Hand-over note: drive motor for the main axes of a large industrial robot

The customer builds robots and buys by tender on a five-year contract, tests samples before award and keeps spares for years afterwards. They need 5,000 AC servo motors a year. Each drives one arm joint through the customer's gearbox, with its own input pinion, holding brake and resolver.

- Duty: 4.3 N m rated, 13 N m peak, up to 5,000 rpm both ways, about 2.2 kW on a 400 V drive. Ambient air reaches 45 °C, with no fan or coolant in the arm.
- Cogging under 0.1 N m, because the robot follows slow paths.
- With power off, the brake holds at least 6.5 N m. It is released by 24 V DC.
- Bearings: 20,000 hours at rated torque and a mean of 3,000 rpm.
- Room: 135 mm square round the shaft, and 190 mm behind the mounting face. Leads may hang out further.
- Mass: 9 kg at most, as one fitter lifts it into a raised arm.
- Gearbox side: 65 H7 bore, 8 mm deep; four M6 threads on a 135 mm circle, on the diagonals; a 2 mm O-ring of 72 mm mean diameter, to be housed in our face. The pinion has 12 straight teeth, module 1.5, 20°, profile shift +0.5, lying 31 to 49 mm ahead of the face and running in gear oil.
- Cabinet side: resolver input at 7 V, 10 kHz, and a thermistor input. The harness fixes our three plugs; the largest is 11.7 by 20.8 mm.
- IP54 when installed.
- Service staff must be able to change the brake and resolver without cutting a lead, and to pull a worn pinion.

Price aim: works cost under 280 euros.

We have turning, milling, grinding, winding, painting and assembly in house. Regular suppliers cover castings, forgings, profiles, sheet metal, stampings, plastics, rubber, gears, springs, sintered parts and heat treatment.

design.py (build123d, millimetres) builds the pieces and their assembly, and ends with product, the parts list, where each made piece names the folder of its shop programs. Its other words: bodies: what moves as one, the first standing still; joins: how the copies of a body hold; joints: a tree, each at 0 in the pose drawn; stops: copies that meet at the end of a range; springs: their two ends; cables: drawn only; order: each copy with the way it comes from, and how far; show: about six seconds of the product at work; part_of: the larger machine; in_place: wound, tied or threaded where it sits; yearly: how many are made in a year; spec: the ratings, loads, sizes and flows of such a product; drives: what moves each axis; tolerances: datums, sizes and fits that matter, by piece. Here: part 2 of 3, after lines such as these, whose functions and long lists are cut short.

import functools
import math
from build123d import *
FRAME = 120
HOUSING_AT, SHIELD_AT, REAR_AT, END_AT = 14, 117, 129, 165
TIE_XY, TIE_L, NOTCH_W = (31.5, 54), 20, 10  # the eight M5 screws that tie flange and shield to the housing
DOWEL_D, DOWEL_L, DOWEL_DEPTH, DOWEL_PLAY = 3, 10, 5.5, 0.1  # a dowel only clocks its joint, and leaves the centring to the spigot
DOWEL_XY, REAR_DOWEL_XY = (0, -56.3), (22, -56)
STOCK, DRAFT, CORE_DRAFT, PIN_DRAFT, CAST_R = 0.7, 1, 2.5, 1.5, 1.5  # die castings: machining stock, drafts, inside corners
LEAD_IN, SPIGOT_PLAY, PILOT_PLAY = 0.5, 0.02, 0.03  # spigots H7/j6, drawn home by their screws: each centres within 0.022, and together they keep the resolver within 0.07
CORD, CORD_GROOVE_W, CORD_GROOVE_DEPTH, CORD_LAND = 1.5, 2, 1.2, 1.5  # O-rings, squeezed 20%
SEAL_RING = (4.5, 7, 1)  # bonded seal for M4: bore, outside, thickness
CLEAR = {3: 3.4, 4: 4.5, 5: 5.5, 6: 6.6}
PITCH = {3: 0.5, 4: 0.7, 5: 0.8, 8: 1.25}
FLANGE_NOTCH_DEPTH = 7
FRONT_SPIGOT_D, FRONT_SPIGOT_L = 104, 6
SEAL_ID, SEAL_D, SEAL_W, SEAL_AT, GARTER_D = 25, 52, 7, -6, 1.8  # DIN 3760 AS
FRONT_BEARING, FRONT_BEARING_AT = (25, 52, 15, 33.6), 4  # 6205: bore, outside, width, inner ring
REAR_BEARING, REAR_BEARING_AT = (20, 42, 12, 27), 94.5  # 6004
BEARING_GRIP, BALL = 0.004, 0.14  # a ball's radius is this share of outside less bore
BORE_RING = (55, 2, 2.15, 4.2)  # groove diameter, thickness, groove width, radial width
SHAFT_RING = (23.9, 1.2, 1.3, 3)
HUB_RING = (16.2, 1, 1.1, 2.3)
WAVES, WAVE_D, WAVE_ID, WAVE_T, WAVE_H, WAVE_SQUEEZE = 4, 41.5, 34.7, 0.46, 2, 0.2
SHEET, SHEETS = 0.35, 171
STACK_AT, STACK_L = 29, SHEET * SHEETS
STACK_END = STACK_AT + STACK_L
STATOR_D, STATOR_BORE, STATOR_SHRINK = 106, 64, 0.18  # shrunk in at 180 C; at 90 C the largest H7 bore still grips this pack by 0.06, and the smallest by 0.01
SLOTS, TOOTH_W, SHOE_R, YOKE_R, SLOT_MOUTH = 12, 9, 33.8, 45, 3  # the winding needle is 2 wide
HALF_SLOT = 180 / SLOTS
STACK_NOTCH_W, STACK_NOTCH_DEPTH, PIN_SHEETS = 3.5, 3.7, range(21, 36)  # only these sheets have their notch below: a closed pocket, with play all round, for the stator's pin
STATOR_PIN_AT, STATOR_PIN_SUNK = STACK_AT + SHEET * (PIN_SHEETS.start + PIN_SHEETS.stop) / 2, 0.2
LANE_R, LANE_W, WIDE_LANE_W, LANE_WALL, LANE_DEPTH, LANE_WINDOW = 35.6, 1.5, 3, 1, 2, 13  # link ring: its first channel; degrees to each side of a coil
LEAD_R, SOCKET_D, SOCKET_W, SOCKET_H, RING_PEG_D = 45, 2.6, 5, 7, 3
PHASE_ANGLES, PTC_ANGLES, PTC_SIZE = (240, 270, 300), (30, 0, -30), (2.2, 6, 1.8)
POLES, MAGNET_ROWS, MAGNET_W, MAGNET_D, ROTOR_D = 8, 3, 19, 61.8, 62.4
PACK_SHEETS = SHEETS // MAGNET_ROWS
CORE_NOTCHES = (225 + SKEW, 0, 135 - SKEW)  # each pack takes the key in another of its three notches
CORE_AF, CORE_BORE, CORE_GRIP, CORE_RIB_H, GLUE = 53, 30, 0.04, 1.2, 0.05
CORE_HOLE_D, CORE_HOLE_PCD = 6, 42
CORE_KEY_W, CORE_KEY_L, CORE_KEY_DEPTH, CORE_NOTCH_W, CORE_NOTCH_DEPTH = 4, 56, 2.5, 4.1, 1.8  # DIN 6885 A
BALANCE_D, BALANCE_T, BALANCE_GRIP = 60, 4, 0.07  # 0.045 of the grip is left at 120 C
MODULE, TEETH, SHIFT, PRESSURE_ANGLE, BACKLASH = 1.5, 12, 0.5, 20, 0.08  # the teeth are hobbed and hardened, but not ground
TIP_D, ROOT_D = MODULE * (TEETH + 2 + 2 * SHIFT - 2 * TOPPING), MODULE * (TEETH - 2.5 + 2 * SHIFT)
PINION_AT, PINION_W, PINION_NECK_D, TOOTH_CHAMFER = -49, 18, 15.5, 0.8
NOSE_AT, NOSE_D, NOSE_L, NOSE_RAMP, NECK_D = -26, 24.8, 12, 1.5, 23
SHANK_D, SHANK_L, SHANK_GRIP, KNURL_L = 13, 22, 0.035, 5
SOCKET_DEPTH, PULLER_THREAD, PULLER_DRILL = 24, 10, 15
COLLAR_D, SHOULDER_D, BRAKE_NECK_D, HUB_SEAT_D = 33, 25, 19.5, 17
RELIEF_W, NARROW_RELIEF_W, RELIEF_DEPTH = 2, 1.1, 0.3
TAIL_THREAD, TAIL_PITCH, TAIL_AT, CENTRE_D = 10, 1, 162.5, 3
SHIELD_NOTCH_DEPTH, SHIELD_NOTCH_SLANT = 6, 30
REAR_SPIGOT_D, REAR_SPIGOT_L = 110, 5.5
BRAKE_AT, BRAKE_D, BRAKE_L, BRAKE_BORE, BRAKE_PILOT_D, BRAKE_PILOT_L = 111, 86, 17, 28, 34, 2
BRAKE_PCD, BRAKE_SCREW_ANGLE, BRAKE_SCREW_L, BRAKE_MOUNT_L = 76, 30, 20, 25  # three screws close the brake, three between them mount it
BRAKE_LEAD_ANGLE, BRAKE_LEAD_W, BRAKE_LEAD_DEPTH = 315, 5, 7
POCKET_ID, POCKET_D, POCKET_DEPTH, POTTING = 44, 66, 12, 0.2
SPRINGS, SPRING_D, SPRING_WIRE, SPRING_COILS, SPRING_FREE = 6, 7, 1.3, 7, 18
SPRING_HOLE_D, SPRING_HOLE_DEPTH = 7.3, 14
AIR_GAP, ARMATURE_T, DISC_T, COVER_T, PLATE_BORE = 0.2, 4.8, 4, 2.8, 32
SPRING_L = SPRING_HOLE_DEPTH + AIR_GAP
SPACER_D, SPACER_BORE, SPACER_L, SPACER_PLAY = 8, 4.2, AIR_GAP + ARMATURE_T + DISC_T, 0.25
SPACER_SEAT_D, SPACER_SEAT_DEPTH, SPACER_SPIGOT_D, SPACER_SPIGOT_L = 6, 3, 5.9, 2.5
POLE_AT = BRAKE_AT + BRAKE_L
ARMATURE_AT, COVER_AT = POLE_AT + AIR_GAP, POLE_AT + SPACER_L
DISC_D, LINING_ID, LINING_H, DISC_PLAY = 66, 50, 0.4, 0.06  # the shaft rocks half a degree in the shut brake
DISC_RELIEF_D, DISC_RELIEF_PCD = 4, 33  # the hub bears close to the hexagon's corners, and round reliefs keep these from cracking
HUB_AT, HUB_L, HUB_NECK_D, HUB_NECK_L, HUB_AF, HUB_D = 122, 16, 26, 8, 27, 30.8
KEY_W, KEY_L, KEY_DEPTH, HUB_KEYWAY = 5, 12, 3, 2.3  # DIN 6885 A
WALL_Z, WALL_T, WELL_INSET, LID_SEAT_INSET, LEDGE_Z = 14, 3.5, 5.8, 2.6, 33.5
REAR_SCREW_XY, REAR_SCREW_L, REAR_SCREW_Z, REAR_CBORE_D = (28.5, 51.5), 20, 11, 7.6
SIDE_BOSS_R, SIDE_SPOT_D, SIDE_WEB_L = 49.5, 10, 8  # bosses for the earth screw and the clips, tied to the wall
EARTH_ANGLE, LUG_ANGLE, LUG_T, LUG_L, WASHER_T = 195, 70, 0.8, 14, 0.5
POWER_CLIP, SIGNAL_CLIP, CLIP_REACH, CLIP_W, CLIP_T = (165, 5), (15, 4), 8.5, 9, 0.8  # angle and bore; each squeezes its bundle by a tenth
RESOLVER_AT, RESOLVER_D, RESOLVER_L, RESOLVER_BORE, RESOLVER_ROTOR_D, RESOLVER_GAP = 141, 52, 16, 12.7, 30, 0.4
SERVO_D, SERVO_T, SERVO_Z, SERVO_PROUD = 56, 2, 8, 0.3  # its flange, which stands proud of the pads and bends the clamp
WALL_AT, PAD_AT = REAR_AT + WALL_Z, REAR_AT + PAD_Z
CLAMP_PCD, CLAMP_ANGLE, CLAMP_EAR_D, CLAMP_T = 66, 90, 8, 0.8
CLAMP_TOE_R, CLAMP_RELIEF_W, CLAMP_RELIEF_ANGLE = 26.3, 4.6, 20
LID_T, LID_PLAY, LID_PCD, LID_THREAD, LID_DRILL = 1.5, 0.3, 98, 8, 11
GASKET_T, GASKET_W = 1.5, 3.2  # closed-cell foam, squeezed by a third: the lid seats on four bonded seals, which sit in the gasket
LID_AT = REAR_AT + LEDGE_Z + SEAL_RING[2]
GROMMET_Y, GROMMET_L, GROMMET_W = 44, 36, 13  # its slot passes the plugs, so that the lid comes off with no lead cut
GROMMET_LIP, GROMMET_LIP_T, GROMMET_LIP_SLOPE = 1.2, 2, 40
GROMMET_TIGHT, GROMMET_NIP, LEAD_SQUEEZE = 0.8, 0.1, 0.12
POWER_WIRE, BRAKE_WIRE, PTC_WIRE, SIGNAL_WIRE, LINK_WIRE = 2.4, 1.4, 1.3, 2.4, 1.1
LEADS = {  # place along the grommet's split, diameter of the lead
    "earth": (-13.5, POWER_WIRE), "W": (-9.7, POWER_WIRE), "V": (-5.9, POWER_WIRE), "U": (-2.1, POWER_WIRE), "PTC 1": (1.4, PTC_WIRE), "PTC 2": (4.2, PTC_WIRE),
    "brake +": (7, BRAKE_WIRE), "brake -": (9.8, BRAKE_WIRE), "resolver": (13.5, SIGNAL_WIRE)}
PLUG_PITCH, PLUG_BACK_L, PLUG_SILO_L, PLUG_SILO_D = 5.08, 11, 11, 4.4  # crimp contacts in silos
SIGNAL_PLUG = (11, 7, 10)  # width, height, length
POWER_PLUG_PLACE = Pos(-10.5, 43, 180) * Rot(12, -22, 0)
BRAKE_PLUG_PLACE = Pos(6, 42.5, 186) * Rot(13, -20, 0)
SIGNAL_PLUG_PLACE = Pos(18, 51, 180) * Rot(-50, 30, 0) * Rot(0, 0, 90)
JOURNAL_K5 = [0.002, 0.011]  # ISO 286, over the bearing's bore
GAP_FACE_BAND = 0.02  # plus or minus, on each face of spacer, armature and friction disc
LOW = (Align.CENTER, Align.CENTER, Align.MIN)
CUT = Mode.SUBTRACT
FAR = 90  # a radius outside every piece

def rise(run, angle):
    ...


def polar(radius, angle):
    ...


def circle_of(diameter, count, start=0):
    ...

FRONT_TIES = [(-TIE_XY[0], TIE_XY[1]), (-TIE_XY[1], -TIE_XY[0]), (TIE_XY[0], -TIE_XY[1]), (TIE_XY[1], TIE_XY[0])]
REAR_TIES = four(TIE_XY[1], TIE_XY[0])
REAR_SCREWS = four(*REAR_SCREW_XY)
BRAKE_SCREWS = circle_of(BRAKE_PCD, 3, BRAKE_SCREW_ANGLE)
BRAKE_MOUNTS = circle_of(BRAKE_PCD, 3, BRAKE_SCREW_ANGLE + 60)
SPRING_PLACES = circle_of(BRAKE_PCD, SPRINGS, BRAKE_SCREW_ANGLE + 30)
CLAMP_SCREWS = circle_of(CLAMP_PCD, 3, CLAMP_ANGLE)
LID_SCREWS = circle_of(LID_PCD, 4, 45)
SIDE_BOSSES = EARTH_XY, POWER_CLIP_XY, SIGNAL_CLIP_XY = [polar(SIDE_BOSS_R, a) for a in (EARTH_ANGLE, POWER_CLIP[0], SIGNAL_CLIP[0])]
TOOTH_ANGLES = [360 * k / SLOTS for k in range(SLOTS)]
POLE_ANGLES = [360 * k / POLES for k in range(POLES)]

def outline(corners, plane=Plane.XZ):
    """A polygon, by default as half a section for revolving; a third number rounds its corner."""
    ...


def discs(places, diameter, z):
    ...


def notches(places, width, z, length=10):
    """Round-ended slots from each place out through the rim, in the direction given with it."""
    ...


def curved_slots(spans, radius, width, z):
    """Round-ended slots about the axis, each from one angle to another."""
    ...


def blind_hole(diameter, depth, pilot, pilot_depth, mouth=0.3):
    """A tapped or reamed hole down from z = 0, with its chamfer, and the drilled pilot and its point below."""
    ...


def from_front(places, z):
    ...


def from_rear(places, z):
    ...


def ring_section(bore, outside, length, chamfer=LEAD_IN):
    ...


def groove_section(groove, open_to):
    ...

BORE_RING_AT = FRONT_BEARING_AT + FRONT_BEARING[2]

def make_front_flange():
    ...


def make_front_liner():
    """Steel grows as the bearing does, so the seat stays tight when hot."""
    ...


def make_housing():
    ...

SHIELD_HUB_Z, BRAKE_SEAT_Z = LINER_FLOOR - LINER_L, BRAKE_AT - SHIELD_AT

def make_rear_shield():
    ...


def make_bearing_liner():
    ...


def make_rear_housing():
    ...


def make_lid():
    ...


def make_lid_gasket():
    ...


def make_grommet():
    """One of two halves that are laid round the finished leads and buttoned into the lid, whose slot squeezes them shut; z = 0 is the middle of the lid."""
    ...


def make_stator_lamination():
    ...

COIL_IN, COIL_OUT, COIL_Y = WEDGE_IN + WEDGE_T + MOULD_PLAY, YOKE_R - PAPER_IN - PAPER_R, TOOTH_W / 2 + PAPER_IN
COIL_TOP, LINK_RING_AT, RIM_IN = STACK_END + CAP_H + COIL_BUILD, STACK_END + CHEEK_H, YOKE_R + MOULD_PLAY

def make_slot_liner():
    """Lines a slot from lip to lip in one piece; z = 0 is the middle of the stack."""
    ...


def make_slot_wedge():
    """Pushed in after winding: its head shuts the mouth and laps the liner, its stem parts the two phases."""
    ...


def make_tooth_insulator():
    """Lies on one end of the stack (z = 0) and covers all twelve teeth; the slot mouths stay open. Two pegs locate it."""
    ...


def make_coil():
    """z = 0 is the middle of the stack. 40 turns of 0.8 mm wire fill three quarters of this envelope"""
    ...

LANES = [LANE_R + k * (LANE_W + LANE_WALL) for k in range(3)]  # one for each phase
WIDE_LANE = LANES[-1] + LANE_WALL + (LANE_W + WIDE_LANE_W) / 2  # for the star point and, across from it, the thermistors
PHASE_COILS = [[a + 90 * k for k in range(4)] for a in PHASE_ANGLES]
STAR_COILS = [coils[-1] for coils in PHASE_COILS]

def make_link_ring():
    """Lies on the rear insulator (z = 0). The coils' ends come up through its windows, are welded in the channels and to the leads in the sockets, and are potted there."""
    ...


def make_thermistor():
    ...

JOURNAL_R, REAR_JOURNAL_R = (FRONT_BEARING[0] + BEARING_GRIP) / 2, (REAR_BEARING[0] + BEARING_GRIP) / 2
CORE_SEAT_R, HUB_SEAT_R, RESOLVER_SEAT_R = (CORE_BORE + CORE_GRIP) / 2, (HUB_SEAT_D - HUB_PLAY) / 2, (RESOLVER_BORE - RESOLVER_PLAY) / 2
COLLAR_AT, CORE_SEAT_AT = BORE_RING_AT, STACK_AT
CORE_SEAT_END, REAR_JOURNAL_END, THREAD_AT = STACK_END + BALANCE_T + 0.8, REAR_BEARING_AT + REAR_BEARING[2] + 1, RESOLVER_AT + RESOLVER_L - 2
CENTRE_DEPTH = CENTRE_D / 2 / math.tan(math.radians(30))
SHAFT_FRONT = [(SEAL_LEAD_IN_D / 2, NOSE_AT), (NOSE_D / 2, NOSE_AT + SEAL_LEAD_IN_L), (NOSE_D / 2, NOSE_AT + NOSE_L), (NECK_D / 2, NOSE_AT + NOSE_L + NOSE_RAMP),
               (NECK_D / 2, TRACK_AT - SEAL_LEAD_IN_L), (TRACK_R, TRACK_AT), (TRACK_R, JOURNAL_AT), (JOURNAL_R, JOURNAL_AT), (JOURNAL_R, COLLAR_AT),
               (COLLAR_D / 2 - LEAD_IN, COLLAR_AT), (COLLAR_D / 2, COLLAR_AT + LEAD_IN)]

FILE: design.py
SHAFT_REAR = [(TAIL_THREAD / 2 - 0.7, TAIL_AT), (TAIL_THREAD / 2, TAIL_AT - 0.7), (TAIL_THREAD / 2, THREAD_AT),
              (RESOLVER_SEAT_R - 0.3, THREAD_AT), (RESOLVER_SEAT_R, THREAD_AT - 0.3), (RESOLVER_SEAT_R, RESOLVER_AT),
              (HUB_SEAT_R - LEAD_IN, RESOLVER_AT), (HUB_SEAT_R, RESOLVER_AT - LEAD_IN), (HUB_SEAT_R, HUB_AT),
              (BRAKE_NECK_D / 2 - 0.3, HUB_AT), (BRAKE_NECK_D / 2, HUB_AT - 0.3), (BRAKE_NECK_D / 2, REAR_JOURNAL_END + 1), (REAR_JOURNAL_R, REAR_JOURNAL_END),
              (REAR_JOURNAL_R, REAR_BEARING_AT), (SHOULDER_D / 2, REAR_BEARING_AT), (SHOULDER_D / 2, CORE_SEAT_END),
              (CORE_SEAT_R - 0.4, CORE_SEAT_END), (CORE_SEAT_R, CORE_SEAT_END - 1), (CORE_SEAT_R, CORE_SEAT_AT), (COLLAR_D / 2 - 0.3, CORE_SEAT_AT), (COLLAR_D / 2, CORE_SEAT_AT - 0.3)]
SHAFT_FRONT_GROOVES = [(SHAFT_RING[0] / 2, FRONT_BEARING_AT - SHAFT_RING[2], FRONT_BEARING_AT), (FRONT_BEARING[0] / 2 - RELIEF_DEPTH, COLLAR_AT - RELIEF_W, COLLAR_AT)]
SHAFT_REAR_GROOVES = [(TAIL_THREAD / 2 - 0.8, THREAD_AT, THREAD_AT + RELIEF_W), (RESOLVER_BORE / 2 - RELIEF_DEPTH, RESOLVER_AT, RESOLVER_AT + NARROW_RELIEF_W),
                      (HUB_RING[0] / 2, HUB_AT + HUB_L, HUB_AT + HUB_L + HUB_RING[2]), (HUB_SEAT_D / 2 - RELIEF_DEPTH, HUB_AT, HUB_AT + NARROW_RELIEF_W),
                      (REAR_BEARING[0] / 2 - RELIEF_DEPTH, REAR_BEARING_AT, REAR_BEARING_AT + RELIEF_W), (CORE_BORE / 2 - RELIEF_DEPTH, CORE_SEAT_AT, CORE_SEAT_AT + NARROW_RELIEF_W)]
KEY_AT, CORE_KEY_AT = HUB_AT + HUB_L / 2, STACK_AT + STACK_L / 2


def make_shaft():
    with BuildPart() as shaft:
        revolve(outline([(0, NOSE_AT), *SHAFT_FRONT, *SHAFT_REAR[::-1], (CENTRE_D / 2, TAIL_AT), (0, TAIL_AT - CENTRE_DEPTH)]), Axis.Z)
        for groove in SHAFT_FRONT_GROOVES + SHAFT_REAR_GROOVES:
            revolve(groove_section(groove, COLLAR_D / 2), Axis.Z, mode=CUT)
        with from_front([(0, 0)], NOSE_AT):
            add(blind_hole(SHANK_D, SOCKET_DEPTH, SHANK_D - 0.2, SOCKET_DEPTH + 1), mode=CUT)
        # keyways for the brake hub and for the rotor's three packs
        with BuildSketch(Plane.YZ.offset(HUB_SEAT_D / 2 - KEY_DEPTH)):
            with Locations((0, KEY_AT)):
                SlotOverall(KEY_L, KEY_W, rotation=90)
        extrude(amount=COLLAR_D, mode=CUT)
        with BuildSketch(Plane.YZ.offset(CORE_BORE / 2 - CORE_KEY_DEPTH)):
            with Locations((0, CORE_KEY_AT)):
                SlotOverall(CORE_KEY_L, CORE_KEY_W, rotation=90)
        extrude(amount=COLLAR_D, mode=CUT)
    return shaft.part


SHOULDER_Z, SHANK_R = NOSE_AT - PINION_AT, (SHANK_D + SHANK_GRIP) / 2
PINION_L = SHOULDER_Z + SHANK_L
PINION_HEAD = [(TIP_D / 2 - TOOTH_CHAMFER, 0), (TIP_D / 2, TOOTH_CHAMFER)]
PINION_TAIL = [(SHANK_R - 0.4, PINION_L), (SHANK_R, PINION_L - 1), (SHANK_R, SHOULDER_Z), (PINION_NECK_D / 2, SHOULDER_Z), (PINION_NECK_D / 2, PINION_W),
               (TIP_D / 2 - LEAD_IN, PINION_W), (TIP_D / 2, PINION_W - LEAD_IN)]
PINION_GROOVES = [(SHANK_D / 2 - RELIEF_DEPTH, z, z + RELIEF_W) for z in (SHOULDER_Z, SHOULDER_Z + RELIEF_W + KNURL_L)]


def tooth_gap():
    """The gap between two involute teeth, about the X axis."""
    pitch_r, alpha = MODULE * TEETH / 2, math.radians(PRESSURE_ANGLE)
    base_r, tip_r = pitch_r * math.cos(alpha), TIP_D / 2 + 0.2
    half = (math.pi * MODULE / 2 - 2 * SHIFT * MODULE * math.tan(alpha) + BACKLASH) / (2 * pitch_r) - (math.tan(alpha) - alpha)
    rolls = [math.sqrt((tip_r / base_r) ** 2 - 1) * k / 6 for k in range(7)]
    flank = [polar(base_r * math.hypot(1, t), math.degrees(half + t - math.atan(t))) for t in rolls]
    other = [(x, -y) for x, y in flank]
    with BuildSketch() as sketch:
        with BuildLine():
            Spline(*flank)
            Polyline(flank[-1], (TIP_D, 0), other[-1])
            Spline(*other)
            ThreePointArc(other[0], (ROOT_D / 2, 0), flank[0])
        make_face()
    return sketch.sketch


def make_pinion():
    """z = 0 is its free end. The shank has a ground seat and, next to the shoulder, a hard knurl that bites into the shaft."""
    with BuildPart() as pinion:
        revolve(outline([(0, 0), *PINION_HEAD, *PINION_TAIL[::-1], (0, PINION_L)]), Axis.Z)
        with BuildSketch(Plane.XZ):
            with Locations(*[(floor + RELIEF_W, (z0 + z1) / 2) for floor, z0, z1 in PINION_GROOVES]):
                SlotOverall(2 * RELIEF_W, RELIEF_W)
        revolve(axis=Axis.Z, mode=CUT)
        with BuildSketch():
            with PolarLocations(0, TEETH, 180 / TEETH):
                add(tooth_gap())
        extrude(amount=PINION_W, mode=CUT)
        with from_front([(0, 0)], 0):
            add(blind_hole(8, PULLER_THREAD, 8 - PITCH[8], PULLER_DRILL), mode=CUT)  # for a puller: the tightest seat takes up to 23 kN, and the knurl adds to that
    return pinion.part


# ---------------------------------------------------------------- rotor
def core_corners():
    """An octagon with a rib at each corner that locates the magnets."""
    x, y = CORE_AF / 2, MAGNET_W / 2 + GLUE
    face = [(x + CORE_RIB_H, -y), (x, -y), (x, y), (x + CORE_RIB_H, y)]
    return [polar(math.hypot(u, v), 360 * k / POLES + math.degrees(math.atan2(v, u))) for k in range(POLES) for u, v in face]


def core_bore():
    with BuildSketch() as sketch:
        Circle(CORE_BORE / 2)
        with Locations(*[Rot(0, 0, a) * Pos(CORE_BORE / 2, 0) for a in CORE_NOTCHES]):
            RectangleRounded(2 * CORE_NOTCH_DEPTH, CORE_NOTCH_W, 0.2)
    return sketch.sketch


def make_rotor_lamination():
    with BuildPart() as lamination:
        with BuildSketch():
            add(outline(core_corners(), Plane.XY))
            add(core_bore(), mode=CUT)
            with PolarLocations(CORE_HOLE_PCD / 2, POLES):
                Circle(CORE_HOLE_D / 2, mode=CUT)
        extrude(amount=SHEET)
    return lamination.part


MAGNET_L = STACK_L / MAGNET_ROWS


def make_magnet():
    with BuildPart() as magnet:
        with BuildSketch():
            Circle(MAGNET_D / 2)
            with Locations((CORE_AF / 2, 0)):
                Rectangle(MAGNET_D, MAGNET_W, align=(Align.MIN, Align.CENTER), mode=Mode.INTERSECT)
        extrude(amount=MAGNET_L - 2 * GLUE)
    return magnet.part


def make_magnet_band():
    with BuildPart() as band:
        Cylinder(ROTOR_D / 2, STACK_L, align=LOW)
        Hole(MAGNET_D / 2)
    return band.part


BALANCE_SECTION = ring_section(CORE_BORE + CORE_GRIP - BALANCE_GRIP, BALANCE_D, BALANCE_T)
FRONT_BALANCE_SECTION = ring_section(COLLAR_D - BALANCE_GRIP, BALANCE_D, BALANCE_T)


def make_balance_ring():
    with BuildPart() as ring:
        revolve(outline(BALANCE_SECTION), Axis.Z)
    return ring.part


def make_front_balance_ring():
    """Goes onto the shaft's collar from the front, so that it never crosses the seat of the core."""
    with BuildPart() as ring:
        revolve(outline(FRONT_BALANCE_SECTION), Axis.Z)
    return ring.part


# ---------------------------------------------------------------- brake
BRAKE_PILOT_R = (BRAKE_PILOT_D - PILOT_PLAY) / 2
BRAKE_BACK = [(BRAKE_PILOT_R - 0.3, -BRAKE_PILOT_L), (BRAKE_PILOT_R, 0.3 - BRAKE_PILOT_L), (BRAKE_PILOT_R, 0), (BRAKE_D / 2 - LEAD_IN, 0), (BRAKE_D / 2, LEAD_IN)]
BRAKE_POLE = [(BRAKE_D / 2 - LEAD_IN, BRAKE_L), (BRAKE_D / 2, BRAKE_L - LEAD_IN)]
BRAKE_HOLE = [(BRAKE_BORE / 2 + LEAD_IN, BRAKE_L), (BRAKE_BORE / 2, BRAKE_L - LEAD_IN), (BRAKE_BORE / 2, -BRAKE_PILOT_L)]


def make_brake_body():
    """The pot of the brake's magnet; z = 0 lies on the shield."""
    with BuildPart() as body:
        revolve(outline([*BRAKE_BACK, *BRAKE_POLE[::-1], *BRAKE_HOLE]), Axis.Z)
        with BuildSketch(Plane.XY.offset(BRAKE_L)):
            Circle(POCKET_D / 2)
            Circle(POCKET_ID / 2, mode=CUT)
        extrude(amount=-POCKET_DEPTH, mode=CUT)
        extrude(discs(SPRING_PLACES, SPRING_HOLE_D, BRAKE_L), -SPRING_HOLE_DEPTH, mode=CUT)
        extrude(discs(BRAKE_MOUNTS, CLEAR[4], 0), BRAKE_L, mode=CUT)
        extrude(discs(BRAKE_SCREWS, 4, 0), BRAKE_L, mode=CUT)
        with from_rear(BRAKE_SCREWS, BRAKE_L):
            CounterSinkHole(SPACER_SEAT_D / 2, SPACER_SEAT_D / 2 + 0.3, SPACER_SEAT_DEPTH, 90)
        with BuildSketch(Plane.XY.offset(BRAKE_L)):
            with PolarLocations(BRAKE_PCD / 2, 1, BRAKE_LEAD_ANGLE):
                Rectangle((BRAKE_D - POCKET_D) / 2 + 4, BRAKE_LEAD_W)
        extrude(amount=-BRAKE_LEAD_DEPTH, mode=CUT)
    return body.part


def make_brake_coil():
    with BuildPart() as coil:
        Cylinder(POCKET_D / 2 - POTTING, POCKET_DEPTH - 1, align=LOW)
        Hole(POCKET_ID / 2 + POTTING)
        fillet(coil.edges().filter_by(GeomType.CIRCLE), 0.8)
    return coil.part


def make_brake_spring():
    with BuildPart() as spring:
        Cylinder(SPRING_D / 2, SPRING_L, align=LOW)
        Hole(SPRING_D / 2 - SPRING_WIRE)
    return spring.part


def notched_plate(places):
    with BuildSketch() as sketch:
        Circle(BRAKE_D / 2)
        add(notches([(xy, math.degrees(math.atan2(xy[1], xy[0]))) for xy in places], SPACER_D + SPACER_PLAY, 0), mode=CUT)
        fillet([v for v in sketch.vertices() if math.hypot(v.X, v.Y) > BRAKE_D / 2 - 0.01 and abs(v.Y) > 1], 2.5)
    return sketch.sketch


def armature_outline():
    """Three notches slide on the spacers, which take the braking torque; three clear the mounting screws."""
    return notched_plate(BRAKE_SCREWS + BRAKE_MOUNTS)


def cover_outline():
    """Its notches let the mounting screws and their key through."""
    return notched_plate(BRAKE_MOUNTS)


def make_armature():
    with BuildPart() as armature:
        extrude(armature_outline(), ARMATURE_T)
        Hole(PLATE_BORE / 2)
    return armature.part


def make_cover_plate():
    with BuildPart() as plate:
        extrude(cover_outline(), COVER_T)
        Hole(PLATE_BORE / 2)
        with Locations(*BRAKE_SCREWS):
            Hole(CLEAR[4] / 2)
    return plate.part


SPACER_BREAK = 0.2
SPACER_FOOT = [(SPACER_SPIGOT_D / 2 - SPACER_BREAK, -SPACER_SPIGOT_L), (SPACER_SPIGOT_D / 2, SPACER_BREAK - SPACER_SPIGOT_L), (SPACER_SPIGOT_D / 2, 0), (SPACER_D / 2, 0)]
SPACER_HEAD = [(SPACER_D / 2 - LEAD_IN, SPACER_L), (SPACER_D / 2, SPACER_L - LEAD_IN)]
SPACER_HOLE = [(SPACER_BORE / 2 + SPACER_BREAK, SPACER_L), (SPACER_BORE / 2, SPACER_L - SPACER_BREAK), (SPACER_BORE / 2, SPACER_BREAK - SPACER_SPIGOT_L),
               (SPACER_BORE / 2 + SPACER_BREAK, -SPACER_SPIGOT_L)]


def make_brake_spacer():
    """Its spigot stands in the brake's body; its shoulder (z = 0) lies on the pole face and sets the air gap."""
    with BuildPart() as spacer:
        revolve(outline([*SPACER_FOOT, *SPACER_HEAD[::-1], *SPACER_HOLE]), Axis.Z)
    return spacer.part


def make_friction_disc(stock=0):
    """Its linings are faced, as they set the air gap, and its hexagon is broached."""
    r, lining, low, high = DISC_D / 2, LINING_ID / 2, -stock, DISC_T + stock
    with BuildPart() as disc:
        revolve(outline([(0, LINING_H), (lining - 1, LINING_H), (lining, low), (r - rise(high - low, DRAFT), low), (r, high), (lining, high),
                         (lining - 1, DISC_T - LINING_H), (0, DISC_T - LINING_H)]), Axis.Z)
        with BuildSketch():
            RegularPolygon((HUB_AF + DISC_PLAY) / 2 - 2 * stock, 6, major_radius=False, rotation=0)
        extrude(amount=DISC_T, taper=-DRAFT if stock else 0, mode=CUT)
        extrude(discs(circle_of(DISC_RELIEF_PCD, 6), DISC_RELIEF_D, 0), DISC_T, taper=-DRAFT, mode=CUT)
    return disc.part


HUB_NECK = [(HUB_NECK_D / 2 - LEAD_IN, 0), (HUB_NECK_D / 2, LEAD_IN), (HUB_NECK_D / 2, HUB_NECK_L), (HUB_D / 2, HUB_NECK_L + (HUB_D - HUB_NECK_D) / 2)]
HUB_NOSE = [(HUB_D / 2 - LEAD_IN, HUB_L), (HUB_D / 2, HUB_L - LEAD_IN)]
HUB_HOLE = [(HUB_SEAT_D / 2 + 0.3, HUB_L), (HUB_SEAT_D / 2, HUB_L - 0.3), (HUB_SEAT_D / 2, LEAD_IN), (HUB_SEAT_D / 2 + LEAD_IN, 0)]


def hub_hexagon():
    with BuildSketch() as sketch:
        RegularPolygon(HUB_AF / 2, 6, major_radius=False, rotation=0)
    return sketch.sketch


def make_brake_hub():
    """Goes into the closed brake neck first; the cone behind the neck leads flats and corners into the disc."""
    with BuildPart() as hub:
        revolve(outline([*HUB_NECK, *HUB_NOSE[::-1], *HUB_HOLE]), Axis.Z)
        extrude(hub_hexagon(), HUB_L, mode=Mode.INTERSECT)
        Box(HUB_SEAT_D / 2 + HUB_KEYWAY, KEY_W, HUB_L, align=(Align.MIN, Align.CENTER, Align.MIN), mode=CUT)
    return hub.part


def make_key(width, length):
    with BuildPart() as key:
        with BuildSketch(Plane.YZ):
            SlotOverall(length, width, rotation=90)
        extrude(amount=width)
    return key.part


# ---------------------------------------------------------------- resolver
def make_resolver_stator():
    a, b, c = RESOLVER_ROTOR_D / 2 + RESOLVER_GAP, RESOLVER_D / 2 - 0.01, SERVO_D / 2
    with BuildPart() as stator:
        revolve(outline([(a, 1), (b - 2, 1), (b - 2, 0), (b - LEAD_IN, 0), (b, LEAD_IN), (b, SERVO_Z), (c - 0.3, SERVO_Z), (c, SERVO_Z + 0.3), (c, SERVO_Z + SERVO_T), (b, SERVO_Z + SERVO_T),
                         (b, RESOLVER_L), (b - 2, RESOLVER_L), (b - 2, RESOLVER_L - 1), (a, RESOLVER_L - 1)]), Axis.Z)
    return stator.part


def make_resolver_rotor():
    with BuildPart() as rotor:
        revolve(outline(ring_section(RESOLVER_BORE, RESOLVER_ROTOR_D, RESOLVER_L)), Axis.Z)
    return rotor.part


def clamp_outline():
    with BuildSketch() as sketch:
        Circle(CLAMP_PCD / 2)
        with Locations(*CLAMP_SCREWS):
            Circle(CLAMP_EAR_D / 2)
        fillet([v for v in sketch.vertices() if abs(math.hypot(v.X, v.Y) - CLAMP_PCD / 2) < 0.01 and abs(v.Y) > 1], 3)
    return sketch.sketch


def clamp_opening():
    """Relieved beside each screw, so that the ring can bend there."""
    spans = [(CLAMP_ANGLE + 120 * k - CLAMP_RELIEF_ANGLE, CLAMP_ANGLE + 120 * k + CLAMP_RELIEF_ANGLE) for k in range(3)]
    with BuildSketch() as sketch:
        Circle(CLAMP_TOE_R)
        add(curved_slots(spans, CLAMP_TOE_R, CLAMP_RELIEF_W, 0))
    return sketch.sketch


def make_resolver_clamp():
    """A spring ring, screwed solid to its pads; three toes press the resolver's flange with about 190 N. Slackened, it lets the resolver turn to zero."""
    with BuildPart() as clamp:
        with BuildSketch():
            add(clamp_outline())
            add(clamp_opening(), mode=CUT)
            with Locations(*CLAMP_SCREWS):
                Circle(CLEAR[3] / 2, mode=CUT)
        extrude(amount=CLAMP_T)
    return clamp.part


# ---------------------------------------------------------------- standard parts
def make_inner_ring(bore, outside, width, ring):
    with BuildPart() as inner:
        revolve(outline(ring_section(bore, ring, width, 0.3)), Axis.Z)
        with Locations((0, 0, width / 2)):
            Torus((bore + outside) / 4, BALL * (outside - bore) + 0.05, mode=CUT)
    return inner.part


def make_outer_ring(bore, outside, width, ring):
    """Greased for life."""
    a, b, rim, c = ring / 2 + 0.3, outside / 2, outside / 2 - 0.15 * (outside - bore), LEAD_IN
    with BuildPart() as outer:
        revolve(outline([(a, c), (rim, c), (rim, 0), (b - c, 0), (b, c), (b, width - c), (b - c, width), (rim, width), (rim, width - c), (a, width - c)]), Axis.Z)
        with Locations((0, 0, width / 2)):
            Torus((bore + outside) / 4, BALL * (outside - bore))
    return outer.part


def make_retaining_ring(groove, thickness, groove_width, width, in_bore=False):
    """DIN 471 on a shaft, DIN 472 in a bore, as it sits in its groove."""
    way = -1 if in_bore else 1
    eye_r, eye, spread = groove / 2 + way * 0.7 * width, 0.65 * width, 14 if in_bore else 330 / groove
    with BuildPart() as ring:
        with BuildSketch():
            Circle(max(groove / 2, groove / 2 + way * width))
            Circle(min(groove / 2, groove / 2 + way * width), mode=CUT)
            add(outline([(0, 0), polar(FAR, 90 - spread), polar(FAR, 90 + spread)], Plane.XY), mode=CUT)
            with Locations(polar(eye_r, 90 - spread), polar(eye_r, 90 + spread)):
                Circle(eye)
                Circle(0.45 * eye, mode=CUT)
        extrude(amount=thickness)
    return ring.part


def make_wave_spring():
    """Drawn a little higher than the room that it is pressed into"""
    swing, steps = (WAVE_H + WAVE_SQUEEZE - WAVE_T) / 2, 12 * WAVES
    with BuildPart() as spring:
        rows = [[(*polar(d / 2, 360 * k / steps), (WAVE_H - WAVE_T) / 2 + swing * math.cos(2 * math.pi * WAVES * k / steps)) for k in range(steps)] for d in (WAVE_D, WAVE_ID)]
        strip = Face.make_surface_from_curves(*[Edge.make_spline(row, periodic=True) for row in rows])
        extrude(strip, WAVE_T, dir=(0, 0, 1))
    return spring.part


def make_shaft_seal():
    """Its sealing lip, garter spring and hollow face the gear oil; the dust lip faces the bearing."""
    a, b = SEAL_ID / 2, SEAL_D / 2
    with BuildPart() as seal:
        revolve(outline([(b, 0), (b, SEAL_W - 0.8), (b - LEAD_IN, SEAL_W), (a + 2, SEAL_W), (a, SEAL_W - 1), (a + 1.2, SEAL_W - 2), (a + 1, SEAL_W - 3), (a - 0.2, 1.8),
                         (a + 1, 0.6), (a + 3.5, 0.6), (a + 3.5, SEAL_W - 2), (b - 2.5, SEAL_W - 2), (b - 2.5, 0)]), Axis.Z)
        with Locations((0, 0, 1.8)):
            Torus(a + 4, GARTER_D / 2)
    return seal.part


def make_o_ring(bore):
    """Drawn round, as it is before the bore squeezes it"""
    with BuildPart() as ring:
        Torus((bore - CORD) / 2, CORD / 2)
    return ring.part


def make_screw_seal():
    """A steel ring with a rubber lip inside, drawn as fitted"""
    with BuildPart() as seal:
        Cylinder(SEAL_RING[1] / 2, SEAL_RING[2], align=LOW)
        Hole(SEAL_RING[0] / 2)
    return seal.part


def make_screw(size, length, head_d, head_h, socket, button=False):
    """ISO 4762 cap screw or ISO 7380 button head; z = 0 is under the head."""
    r, tip = size / 2, 0.12 * size
    head = [(head_d / 2, 0.15 * head_h), (0.45 * head_d, 0.4 * head_h), (0.22 * head_d, head_h)] if button else [(head_d / 2, 0.9 * head_h), (0.45 * head_d, head_h)]
    with BuildPart() as screw:
        revolve(outline([(0, -length), (r - tip, -length), (r, tip - length), (r, 0), (head_d / 2, 0), *head, (0, head_h)]), Axis.Z)
        with BuildSketch(Plane.XY.offset(head_h)):
            RegularPolygon(socket / 2, 6, major_radius=False)
        extrude(amount=-0.55 * head_h, mode=CUT)
    return screw.part


def make_dowel():
    with BuildPart() as dowel:
        Cylinder(DOWEL_D / 2, DOWEL_L, align=LOW)
        chamfer(dowel.edges().filter_by(GeomType.CIRCLE), 0.3)
    return dowel.part


def make_tail_nut():
    """ISO 4035 M10 x 1."""
    with BuildPart() as nut:
        revolve(outline([(TAIL_THREAD / 2, 0), (7.9, 0), (9.3, 1), (9.3, 4), (7.9, 5), (TAIL_THREAD / 2, 5)]), Axis.Z)
        with BuildSketch():
            RegularPolygon(8, 6, major_radius=False)
        extrude(amount=5, mode=Mode.INTERSECT)
    return nut.part


def make_earth_washer():
    with BuildPart() as washer:
        Cylinder(4.5, WASHER_T, align=LOW)
        Hole(2.15)
    return washer.part


def make_earth_lug():
    with BuildPart() as lug:
        with BuildSketch():
            Circle(4)
            Rectangle(LUG_L - 2, 3, align=(Align.MIN, Align.CENTER))
            Circle(2.15, mode=CUT)
        extrude(amount=LUG_T)
        with BuildSketch(Plane.YZ.offset(LUG_L)):
            with Locations((0, 2)):
                Circle(2)
        extrude(amount=-6)
    return lug.part


def make_lead_clip(bore):
    """A rubber-lined P-clip, drawn shut round its bundle; the origin is under its screw."""
    with BuildPart() as clip:
        with BuildSketch():
            Circle(CLIP_W / 2)
            Rectangle(CLIP_REACH, CLIP_W, align=(Align.MAX, Align.CENTER))
            Circle(2.15, mode=CUT)
        extrude(amount=2 * CLIP_T)
        with Locations(Pos(-CLIP_REACH, 0, bore / 2 + CLIP_T) * Rot(90, 0, 0)):
            Cylinder(bore / 2 + CLIP_T, CLIP_W)
            Cylinder(bore / 2, CLIP_W, mode=CUT)
    return clip.part


def plug_ways(columns, rows):
    return [((i - (columns - 1) / 2) * PLUG_PITCH, (j - (rows - 1) / 2) * PLUG_PITCH) for j in range(rows) for i in range(columns)]


def make_plug(columns, rows):
    """The wires enter at z = 0; a silo for each contact, the first one keyed by a flat, and a latch above and below."""
    wide, high = columns * PLUG_PITCH + 1.5, rows * PLUG_PITCH + 1.5
    with BuildPart() as plug:
        Box(wide, high, PLUG_BACK_L, align=LOW)
        fillet(plug.edges().filter_by(Axis.Z), 1)
        ways = plug_ways(columns, rows)
        with BuildSketch(Plane.XY.offset(PLUG_BACK_L)):
            with Locations(*ways):
                Circle(PLUG_SILO_D / 2)
            with Locations((ways[0][0] - PLUG_SILO_D + 0.5, ways[0][1])):
                Rectangle(PLUG_SILO_D, PLUG_SILO_D, mode=CUT)
            with Locations(*ways):
                Circle(PLUG_SILO_D / 2 - 1, mode=CUT)
        extrude(amount=PLUG_SILO_L)
        for side in (1, -1):
            latch = [(0, 1), (2, 2), (2, 8), (1.2, 9), (1.2, 17), (1.8, 17), (0.8, 20), (0.3, 20), (0.3, 8), (0, 8)]
            extrude(outline([(side * (high / 2 + y), z) for y, z in latch], Plane.YZ), 2, both=True)
    return plug.part


def make_resolver_plug():
    """The wires enter at z = 0; six contacts, a keying rib and two ears."""
    wide, high, long = SIGNAL_PLUG
    with BuildPart() as plug:
        Box(wide, high, 0.6 * long, align=LOW)
        Box(wide - 1.5, high - 1, long, align=LOW)
        with Locations((0, high / 2, 0.6 * long)):
            Box(2, 1.6, 0.4 * long, align=LOW)
        with Locations((0, 0, long / 2)):
            Box(wide + 9, 2.5, 1)
        with BuildSketch(Plane.XY.offset(long)):
            with GridLocations(3, 3, 3, 2):
                Rectangle(2.2, 2.2)
        extrude(amount=-0.4 * long, mode=CUT)
    return plug.part


# ---------------------------------------------------------------- assembly: the motor lies on its side, shaft along x
MOTOR = Location(Plane(origin=(0, 0, FRAME / 2), x_dir=(0, 1, 0), z_dir=(1, 0, 0)))
FLIP = Rot(180, 0, 0)
MAGNET_PLACES = [(row, a - notch) for row, notch in enumerate(CORE_NOTCHES) for a in POLE_ANGLES]


def at(z, xy=(0, 0), angle=0):
    return MOTOR * Pos(*xy, z) * Rot(0, 0, angle)


if __name__ == "__main__":
    stator_lamination, rotor_lamination = make_stator_lamination(), make_rotor_lamination()
    insulator, coil, thermistor, magnet = make_tooth_insulator(), make_coil(), make_thermistor(), make_magnet()
    slot_liner, wedge, grommet = make_slot_liner(), make_slot_wedge(), make_grommet()
    spring, spacer, dowel = make_brake_spring(), make_brake_spacer(), make_dowel()
    tie_screw, rear_screw = make_screw(5, TIE_L, 8.5, 5, 4), make_screw(4, REAR_SCREW_L, 7, 4, 3)
    brake_screw, short_screw = make_screw(4, BRAKE_SCREW_L, 7.6, 2.2, 2.5, True), make_screw(4, 8, 7.6, 2.2, 2.5, True)
    clamp_screw, mounting_screw, screw_seal = make_screw(3, 8, 5.5, 3, 2.5), make_screw(4, BRAKE_MOUNT_L, 7, 4, 3), make_screw_seal()
    cord_z = CORD_LAND + CORD_GROOVE_W / 2
    assembly = Compound(children=[
        at(HOUSING_AT) * make_housing(),  # Housing-1
        at(0) * make_front_flange(),  # Front flange-1
        at(SHIELD_AT) * make_rear_shield(),  # Rear shield-1
        at(REAR_AT) * make_rear_housing(),  # Rear housing-1
        *[at(FLANGE_NOTCH_DEPTH, xy) * FLIP * tie_screw for xy in FRONT_TIES],  # Housing screw
        *[at(REAR_AT - SHIELD_NOTCH_DEPTH, xy) * tie_screw for xy in REAR_TIES],  # Housing screw
        *[at(REAR_AT + REAR_SCREW_Z + SEAL_RING[2], xy) * rear_screw for xy in REAR_SCREWS],  # Rear screw
        *[at(REAR_AT + REAR_SCREW_Z, xy) * screw_seal for xy in REAR_SCREWS],  # Screw seal
        *[at(REAR_AT + LEDGE_Z, xy) * screw_seal for xy in LID_SCREWS],  # Screw seal
        *[at(z - DOWEL_L / 2, xy) * dowel for z, xy in ((HOUSING_AT, DOWEL_XY), (SHIELD_AT, DOWEL_XY), (REAR_AT, REAR_DOWEL_XY))],  # Dowel
        at(STATOR_PIN_AT, (0, STATOR_PIN_SUNK - FRAME / 2)) * Rot(-90, 0, 0) * dowel,  # Stator pin-1
        at(HOUSING_AT + cord_z) * make_o_ring(FRONT_SPIGOT_D),  # Flange O-ring-1
        at(SHIELD_AT - cord_z) * make_o_ring(STATOR_D),  # Shield O-ring-1
        at(REAR_AT + cord_z) * make_o_ring(REAR_SPIGOT_D),  # Rear O-ring-1
        at(SEAL_AT) * make_shaft_seal(),  # Shaft seal-1
        at(FRONT_BEARING_AT) * make_front_liner(),  # Front liner-1
        at(FRONT_BEARING_AT) * make_outer_ring(*FRONT_BEARING),  # Front bearing outer-1
        at(FRONT_BEARING_AT) * make_inner_ring(*FRONT_BEARING),  # Front bearing inner-1
        at(BORE_RING_AT) * make_retaining_ring(*BORE_RING, in_bore=True),  # Bore ring-1
        at(FRONT_BEARING_AT - SHAFT_RING[1]) * make_retaining_ring(*SHAFT_RING),  # Shaft ring-1
        at(REAR_BEARING_AT) * make_outer_ring(*REAR_BEARING),  # Rear bearing outer-1
        at(REAR_BEARING_AT) * make_inner_ring(*REAR_BEARING),  # Rear bearing inner-1
        at(SHIELD_AT + SHIELD_HUB_Z) * make_bearing_liner(),  # Bearing liner-1
        at(REAR_BEARING_AT + REAR_BEARING[2]) * make_wave_spring(),  # Wave spring-1

        *[at(STACK_AT + k * SHEET, angle=0 if k in PIN_SHEETS else 180) * stator_lamination for k in range(SHEETS)],  # Stator lamination
        *[at(STACK_AT + STACK_L / 2, angle=a) * slot_liner for a in TOOTH_ANGLES],  # Slot liner
        at(STACK_AT) * FLIP * insulator,  # Tooth insulator-1
        at(STACK_END) * insulator,  # Tooth insulator-2
        *[at(STACK_AT + STACK_L / 2, angle=a) * coil for a in TOOTH_ANGLES],  # Coil
        *[at(STACK_AT + STACK_L / 2, angle=a + HALF_SLOT) * wedge for a in TOOTH_ANGLES],  # Slot wedge
        *[at(COIL_TOP, polar(WIDE_LANE, a), a) * thermistor for a in PTC_ANGLES],  # Thermistor
        at(LINK_RING_AT) * make_link_ring(),  # Link ring-1
        at(0) * make_shaft(),  # Shaft-1
        at(PINION_AT) * make_pinion(),  # Pinion-1
        at(CORE_KEY_AT, (CORE_BORE / 2 - CORE_KEY_DEPTH, 0)) * make_key(CORE_KEY_W, CORE_KEY_L),  # Core key-1
        *[at(STACK_AT + k * SHEET, angle=-CORE_NOTCHES[k // PACK_SHEETS]) * rotor_lamination for k in range(SHEETS)],  # Rotor lamination
        *[at(STACK_AT + row * MAGNET_L + GLUE, angle=a) * magnet for row, a in MAGNET_PLACES],  # Magnet
        at(STACK_AT) * make_magnet_band(),  # Magnet band-1
        at(STACK_AT - BALANCE_T) * make_front_balance_ring(),  # Front balance ring-1
        at(STACK_END) * make_balance_ring(),  # Balance ring-1
        at(BRAKE_AT) * make_brake_body(),  # Brake body-1
        at(POLE_AT - POCKET_DEPTH) * make_brake_coil(),  # Brake coil-1
        *[at(POLE_AT - SPRING_HOLE_DEPTH, xy) * spring for xy in SPRING_PLACES],  # Brake spring
        *[at(POLE_AT, xy) * spacer for xy in BRAKE_SCREWS],  # Brake spacer
        at(ARMATURE_AT) * make_armature(),  # Armature-1
        at(COVER_AT - DISC_T) * make_friction_disc(),  # Friction disc-1
        at(COVER_AT) * make_cover_plate(),  # Cover plate-1
        *[at(COVER_AT + COVER_T, xy) * brake_screw for xy in BRAKE_SCREWS],  # Brake screw
        *[at(POLE_AT, xy) * mounting_screw for xy in BRAKE_MOUNTS],  # Brake mounting screw
        at(HUB_AT) * make_brake_hub(),  # Brake hub-1
        at(KEY_AT, (HUB_SEAT_D / 2 - KEY_DEPTH, 0)) * make_key(KEY_W, KEY_L),  # Key-1
        at(HUB_AT + HUB_L) * make_retaining_ring(*HUB_RING),  # Hub ring-1
        at(RESOLVER_AT) * make_resolver_stator(),  # Resolver stator-1
        at(RESOLVER_AT) * make_resolver_rotor(),  # Resolver rotor-1
        at(RESOLVER_AT + RESOLVER_L) * make_tail_nut(),  # Tail nut-1
        at(PAD_AT) * make_resolver_clamp(),  # Resolver clamp-1
        *[at(PAD_AT + CLAMP_T, xy) * clamp_screw for xy in CLAMP_SCREWS],  # Clamp screw
        at(PAD_AT, EARTH_XY, LUG_ANGLE) * make_earth_lug(),  # Earth lug-1
        at(PAD_AT + LUG_T, EARTH_XY) * make_earth_washer(),  # Earth washer-1
        at(PAD_AT + LUG_T + WASHER_T, EARTH_XY) * short_screw,  # Earth screw-1
        at(PAD_AT, POWER_CLIP_XY, POWER_CLIP[0]) * make_lead_clip(POWER_CLIP[1]),  # Power clip-1
        at(PAD_AT, SIGNAL_CLIP_XY, SIGNAL_CLIP[0]) * make_lead_clip(SIGNAL_CLIP[1]),  # Signal clip-1
        *[at(PAD_AT + 2 * CLIP_T, xy) * short_screw for xy in (POWER_CLIP_XY, SIGNAL_CLIP_XY)],  # Clip screw
        at(LID_AT - GASKET_T) * make_lid_gasket(),  # Lid gasket-1
        at(LID_AT) * make_lid(),  # Lid-1
        at(LID_AT + LID_T / 2, (0, GROMMET_Y)) * grommet,  # Grommet-1
        at(LID_AT + LID_T / 2, (0, GROMMET_Y)) * FLIP * grommet,  # Grommet-2
        *[at(LID_AT + LID_T, xy) * short_screw for xy in LID_SCREWS],  # Lid screw
        MOTOR * POWER_PLUG_PLACE * make_plug(2, 3),  # Power plug-1
        MOTOR * BRAKE_PLUG_PLACE * make_plug(2, 2),  # Brake plug-1
        MOTOR * SIGNAL_PLUG_PLACE * make_resolver_plug(),  # Resolver plug-1
    ])


# ---------------------------------------------------------------- wiring; a way is a list of (point, direction) about the shaft
REARWARD, QUARTER_BEND = (0, 0, 1), [polar(1, a) for a in (0, 45, 90)]
LANE_AT, TAP_ANGLE = LINK_RING_AT + LANE_WALL + PTC_WIRE / 2, 2  # in the link ring's channels; where a wire leaves its coil
LOOP_R, LEAD_BEND = SIDE_BOSS_R - CLIP_REACH, 3.5 * POWER_WIRE  # round the resolver; the turn into the grommet
GROMMET_FROM, GROMMET_TO = LID_AT + GROMMET_NIP - GROMMET_LIP_T, LID_AT + LID_T - GROMMET_NIP + GROMMET_LIP_T


def world(point):
    return [round(v, 2) for v in (MOTOR * Pos(*point)).position]


def cable(diameter, finish, way):
    return {"d": diameter, "finish": finish, "through": [["frame", world(p), [round(v, 3) for v in (d[2], d[0], d[1])]] for p, d in way]}


def spot(radius, angle, z, out=0, around=0, rear=0):
    """A point of a way, heading outward, anticlockwise and to the rear by these shares."""
    heading = Vector(*polar(out, angle), rear) + Vector(*polar(around, angle + 90), 0)
    return (*polar(radius, angle), z), tuple(heading.normalized())


def run(radius, a0, a1, z):
    """An arc about the shaft, from one angle to another."""
    steps = math.ceil(abs(a1 - a0) / 25)
    return [spot(radius, a0 + (a1 - a0) * k / steps, z, around=math.copysign(1, a1 - a0)) for k in range(steps + 1)]


def link(radius, a0, a1):
    """From one coil's end up through a window of the link ring, along its channel, and down to the next coil."""
    return [spot(radius, a0 + TAP_ANGLE, COIL_TOP, around=1, rear=0.4), *run(radius, a0 + LANE_WINDOW, a1 - LANE_WINDOW, LANE_AT),
            spot(radius, a1 - TAP_ANGLE, COIL_TOP, around=1, rear=-0.4)]


def through_clip(clip, turn, out, rear):
    """Straight through a clip, this far outward and to the rear of its middle."""
    (x, y, z), heading = spot(LOOP_R + out, clip[0], PAD_AT + CLIP_T + clip[1] / 2 + rear, around=turn)
    return [((x + side * heading[0] * CLIP_W / 2, y + side * heading[1] * CLIP_W / 2, z), heading) for side in (-1, 1)]


def way_out(lead, plug_place, contact):
    """From the service loop, on its side of the resolver, through the lead's hole in the grommet to its contact in the plug."""
    x = LEADS[lead][0]
    dx, dy = polar(1, 45 if x < 0 else 135)
    end = (plug_place * Pos(*contact)).position
    heading = (plug_place * Pos(*contact, 1)).position - end
    bend = [((x - LEAD_BEND * (1 - c) * dx, GROMMET_Y - LEAD_BEND * (1 - c) * dy, GROMMET_FROM - LEAD_BEND * s), (s * dx, s * dy, c)) for c, s in QUARTER_BEND[::-1]]
    return [*bend, ((x, GROMMET_Y, GROMMET_TO), REARWARD), (tuple(end), tuple(heading))]


POWER_WAYS, BRAKE_WAYS = plug_ways(2, 3), plug_ways(2, 2)
coil_links = [link(r, a, b) for r, coils in zip(LANES, PHASE_COILS) for a, b in zip(coils, coils[1:])]
star_links = [link(WIDE_LANE, a, b) for a, b in zip(STAR_COILS, STAR_COILS[1:])]
coil_starts = [[spot(COIL_OUT - 0.2, a, COIL_TOP, rear=1), spot(LEAD_R - 0.5, a, LANE_AT, rear=1)] for a in PHASE_ANGLES]
# each phase: angle in the rear window; radius and height over the pads, before and behind the clip; place in the clip; contact
PHASE_WAYS = {"U": (255, (39.4, 2.3), (36.6, 2.4), (-1, -1), 5), "V": (263, (39.5, 4.8), (38.8, 4), (-1, 1), 3), "W": (271, (42.1, 5.9), (41.2, 4.5), (1, 1), 4)}
phase_leads = [[spot(LEAD_R, start, LINK_RING_AT, rear=1), spot(LEAD_R, start, BRAKE_AT - 3, rear=1),
                spot(LEAD_R + 0.3, (start + window) / 2 + 3, POLE_AT - 2, around=(window - start + 6) / 35, rear=1), spot(LEAD_R - 0.2, window, WALL_AT, out=-0.1, around=-0.6, rear=1),
                *run(before[0], 226, 184, PAD_AT + before[1]), *through_clip(POWER_CLIP, -1, *place), spot(behind[0], 135, PAD_AT + behind[1], around=-1),
                *way_out(name, POWER_PLUG_PLACE, POWER_WAYS[contact])] for start, (name, (window, before, behind, place, contact)) in zip(PHASE_ANGLES, PHASE_WAYS.items())]
earth_lead = [((*(a + b for a, b in zip(EARTH_XY, polar(LUG_L, LUG_ANGLE))), PAD_AT + 2), (*polar(1, LUG_ANGLE), 0)), *through_clip(POWER_CLIP, -1, 1, -1),
              spot(42.9, 135, PAD_AT + 2, out=0.05, around=-1), *way_out("earth", POWER_PLUG_PLACE, POWER_WAYS[2])]


def signal_loop(radius, window, row, place):
    """A thin lead from the rear window, through the signal clip and under the resolver's lead; row counts from the inside."""
    return [spot(radius, window, WALL_AT, rear=1), *run(LOOP_R - 2.5 + 1.5 * row, 314, 352, PAD_AT + 1.8), *through_clip(SIGNAL_CLIP, 1, *place),
            spot(LOOP_R - 4.5 + 1.6 * row, 45, PAD_AT + 1.7, around=1)]


BRAKE_LEAD_AT, BRAKE_LEAD_BEND = POLE_AT - 4.5, 3.5 * BRAKE_WIRE
brake_leads = [[spot(POCKET_D / 2 - POTTING, BRAKE_LEAD_ANGLE + side * 1.7, BRAKE_LEAD_AT, out=1),
                *[spot(BRAKE_D / 2 - 1 + BRAKE_LEAD_BEND * s, BRAKE_LEAD_ANGLE + side * 1.3, BRAKE_LEAD_AT + BRAKE_LEAD_BEND * (1 - c), out=c, rear=s) for c, s in QUARTER_BEND],
                *signal_loop(LEAD_R + 1.3 + side * 0.5, 299 + side * 1.3, row, place),
                *way_out(name, BRAKE_PLUG_PLACE, BRAKE_WAYS[contact])] for name, side, row, place, contact in (("brake +", -1, 2, (0.6, -1.2), 0), ("brake -", 1, 3, (1.35, -0.2), 1))]
PTC_Z, PTC_END, PTC_OUT, PTC_BACK = COIL_TOP + PTC_SIZE[2] / 2, math.degrees(PTC_SIZE[1] / 2 / WIDE_LANE), WIDE_LANE - 0.7, WIDE_LANE + 0.7
ptc_links = [[spot(PTC_OUT, a - PTC_END, PTC_Z, around=-1), *run(PTC_OUT, a - LANE_WINDOW, b + LANE_WINDOW, LANE_AT), spot(PTC_OUT, b + PTC_END, PTC_Z, around=-1)]
             for a, b in zip(PTC_ANGLES, PTC_ANGLES[1:])]
ptc_leads = [[spot(radius, bead - PTC_END, PTC_Z, around=-1), *run(radius, bead - LANE_WINDOW, -45, LANE_AT + 0.4), spot(radius, -50.5, LANE_AT + 2.1, around=-1, rear=1),
              spot(radius + 0.3, -52.8, LANE_AT + 6.2, out=0.1, rear=1), spot(LEAD_R - 0.8 + 1.4 * row, -53, BRAKE_AT, rear=1),
              *signal_loop(LEAD_R - 0.8, 294 + 2.4 * row, row, place), *way_out(name, POWER_PLUG_PLACE, POWER_WAYS[contact])]
             for name, radius, bead, row, place, contact in (("PTC 1", PTC_OUT, PTC_ANGLES[-1], 0, (-1.35, -0.2), 0), ("PTC 2", PTC_BACK, PTC_ANGLES[0], 1, (-0.6, -1.2), 1))]
resolver_lead = [spot(RESOLVER_D / 2, -30, PAD_AT + 5.3, out=1, around=1), *through_clip(SIGNAL_CLIP, 1, 0, 0.85), spot(LOOP_R + 1.2, 45, PAD_AT + 4, out=0.05, around=1),
                 *way_out("resolver", SIGNAL_PLUG_PLACE, (0, 0))]


# ---------------------------------------------------------------- product
def copies(name, count, first=1):
    return [f"{name}-{k}" for k in range(first, first + count)]


def made(folder, material, finish, **more):
    return {"folder": folder, "material": material, "finish": finish, **more}


def bought(name, material, finish, grams, **more):
    return {"bought": name, "material": material, "finish": finish, "grams": grams, **more}


def put(names, way, travel):
    return {"put": [names] if isinstance(names, str) else names, "from": way, "travel": travel}


def pack(name, sheets):
    """Laminations are stacked and bonded in their die, and leave it as one pack."""
    return {"group": name, "steps": [{"put": sheets[:1]}, *[put(sheet, REAR, 2) for sheet in sheets[1:]]]}


def fits(*seats):
    """The limits of round seats, each (diameter, z, class or [under, over])."""
    return {"features": [{"at": [0, 0, z], "d": diameter, "size": size} for diameter, z, size in seats]}


def gap_faces(radius, height):
    """The limits of the two faces by which a piece sets the brake's air gap."""
    return {"features": [{"at": [radius, 0, z], "place": GAP_FACE_BAND} for z in (0, height)]}


def outward(angle):
    return [0, *(round(v, 4) for v in polar(1, angle))]


PAINT, AXIS = "#d6d8d4 paint", [0, 0, FRAME / 2]
FRONT, REAR = [-1, 0, 0], [1, 0, 0]
STATOR_SHEETS, ROTOR_SHEETS = copies("Stator lamination", SHEETS), copies("Rotor lamination", SHEETS)
ROTOR_PACKS = [ROTOR_SHEETS[k * PACK_SHEETS:(k + 1) * PACK_SHEETS] for k in range(MAGNET_ROWS)]
INSULATORS, COILS, MAGNETS = copies("Tooth insulator", 2), copies("Coil", SLOTS), copies("Magnet", POLES * MAGNET_ROWS)
SLOT_LINERS, WEDGES = copies("Slot liner", SLOTS), copies("Slot wedge", SLOTS)
JOURNAL_LIMITS = [round(limit - BEARING_GRIP, 3) for limit in JOURNAL_K5]
RESOLVER = "brushless resolver, size 21, single speed, 7 V 10 kHz, 52 x 12.7 x 16"

product = {
    "name": "Robot joint AC servo motor with pinion",
    "yearly": 5000,
    "part_of": "industrial robot",
    "pieces": {
        "Housing": made("housing", "aluminium 6063-T6", PAINT),
        "Front flange": made("front_flange", "aluminium A380", PAINT),
        "Rear shield": made("rear_shield", "aluminium A380", PAINT),
        "Rear housing": made("rear_housing", "aluminium A380", PAINT),
        "Lid": made("lid", "galvanised steel DX51D", PAINT),
        "Lid gasket": made("lid_gasket", "foam", "black rubber"),
        "Grommet": made("grommet", "rubber NBR", "black rubber"),
        "Bearing liner": made("bearing_liner", "steel C45", "steel"),
        "Front liner": made("front_liner", "steel C45", "steel"),
        "Stator lamination": made("stator_lamination", "electrical steel M270-35A", "steel"),
        "Tooth insulator": made("tooth_insulator", "PBT-GF30 V0", "#e8e2cc plastic"),
        "Slot liner": made("slot_liner", "PET", "#f0ead6 plastic"),
        "Slot wedge": made("slot_wedge", "PBT-GF30 V0", "#e8e2cc plastic"),
        "Link ring": made("link_ring", "PBT-GF30 V0", "#e8e2cc plastic"),
        "Shaft": made("shaft", "alloy steel 42CrMo4", "steel"),
        "Pinion": made("pinion", "case-hardening steel 16MnCr5", "#5c544e steel"),
        "Rotor lamination": made("rotor_lamination", "electrical steel M270-35A", "steel"),
        "Balance ring": made("balance_ring", "brass C360", "brass"),
        "Front balance ring": made("front_balance_ring", "brass C360", "brass"),
        "Brake body": made("brake_body", "mild steel S235", "zinc steel"),
        "Brake spring": made("brake_spring", "spring steel", "steel"),
        "Brake spacer": made("brake_spacer", "free-cutting steel 11SMnPb30", "zinc steel"),
        "Armature": made("armature", "mild steel S235", "steel"),
        "Cover plate": made("cover_plate", "mild steel S235", "steel"),
        "Friction disc": made("friction_disc", "bakelite", "#4a3b2c plastic"),
        "Brake hub": made("brake_hub", "steel C45", "blackened steel"),
        "Resolver clamp": made("resolver_clamp", "stainless spring steel 301", "steel", flexible=True),
        "Coil": bought("enamelled copper winding wire 0.8 mm, class 200, 40 turns", "copper", "copper", 30),
        "Thermistor": bought("PTC thermistor 140 C, DIN 44082", "ceramic", "#2b4fa0 plastic", 0.1),
        "Magnet": bought("NdFeB N42SH loaf magnet 19 x 4.4 x 19.85, nickel plated", "neodymium", "nickel", 11),
        "Magnet band": bought("glass-fibre banding tape with epoxy, 0.3 mm", "glass fibre", "#33362e plastic", 6),
        "Brake coil": bought("self-bonded brake coil 24 V DC 23 W, 730 turns of 0.335 mm", "copper", "copper", 105),
        "Resolver stator": bought(RESOLVER, "steel", "steel", 125),
        "Resolver rotor": bought(RESOLVER, "steel", "steel", 60),
        "Front bearing outer": {"bought": "BEARING 6205"}, "Front bearing inner": {"bought": "BEARING 6205"},
        "Rear bearing outer": {"bought": "BEARING 6004"}, "Rear bearing inner": {"bought": "BEARING 6004"},
        "Wave spring": bought("wave spring for a 42 mm bearing seat, 4 waves of 3.4 x 0.46, free height 3.05, 93 N at 2", "spring steel", "blackened steel", 1.5, flexible=True),
        "Bore ring": bought("circlip DIN 472 52 x 2", "spring steel", "blackened steel", 10, flexible=True),
        "Shaft ring": bought("circlip DIN 471 25 x 1.2", "spring steel", "blackened steel", 2, flexible=True),
        "Hub ring": bought("circlip DIN 471 17 x 1", "spring steel", "blackened steel", 1, flexible=True),
        "Shaft seal": bought("double-lip rotary shaft seal TC 25 x 52 x 7, FKM", "rubber FKM", "#4a3a34 rubber", 17),
        "Flange O-ring": {"bought": "ORING 101x1.5"}, "Shield O-ring": {"bought": "ORING 103x1.5"}, "Rear O-ring": {"bought": "ORING 107x1.5"},
        "Key": bought("parallel key DIN 6885 A 5 x 5 x 12", "steel C45", "steel", 2),
        "Core key": bought("parallel key DIN 6885 A 4 x 4 x 56", "steel C45", "steel", 7),
        "Screw seal": bought("bonded seal ring U 4.5 x 7 x 1, steel with an NBR lip", "steel", "zinc steel", 0.15),
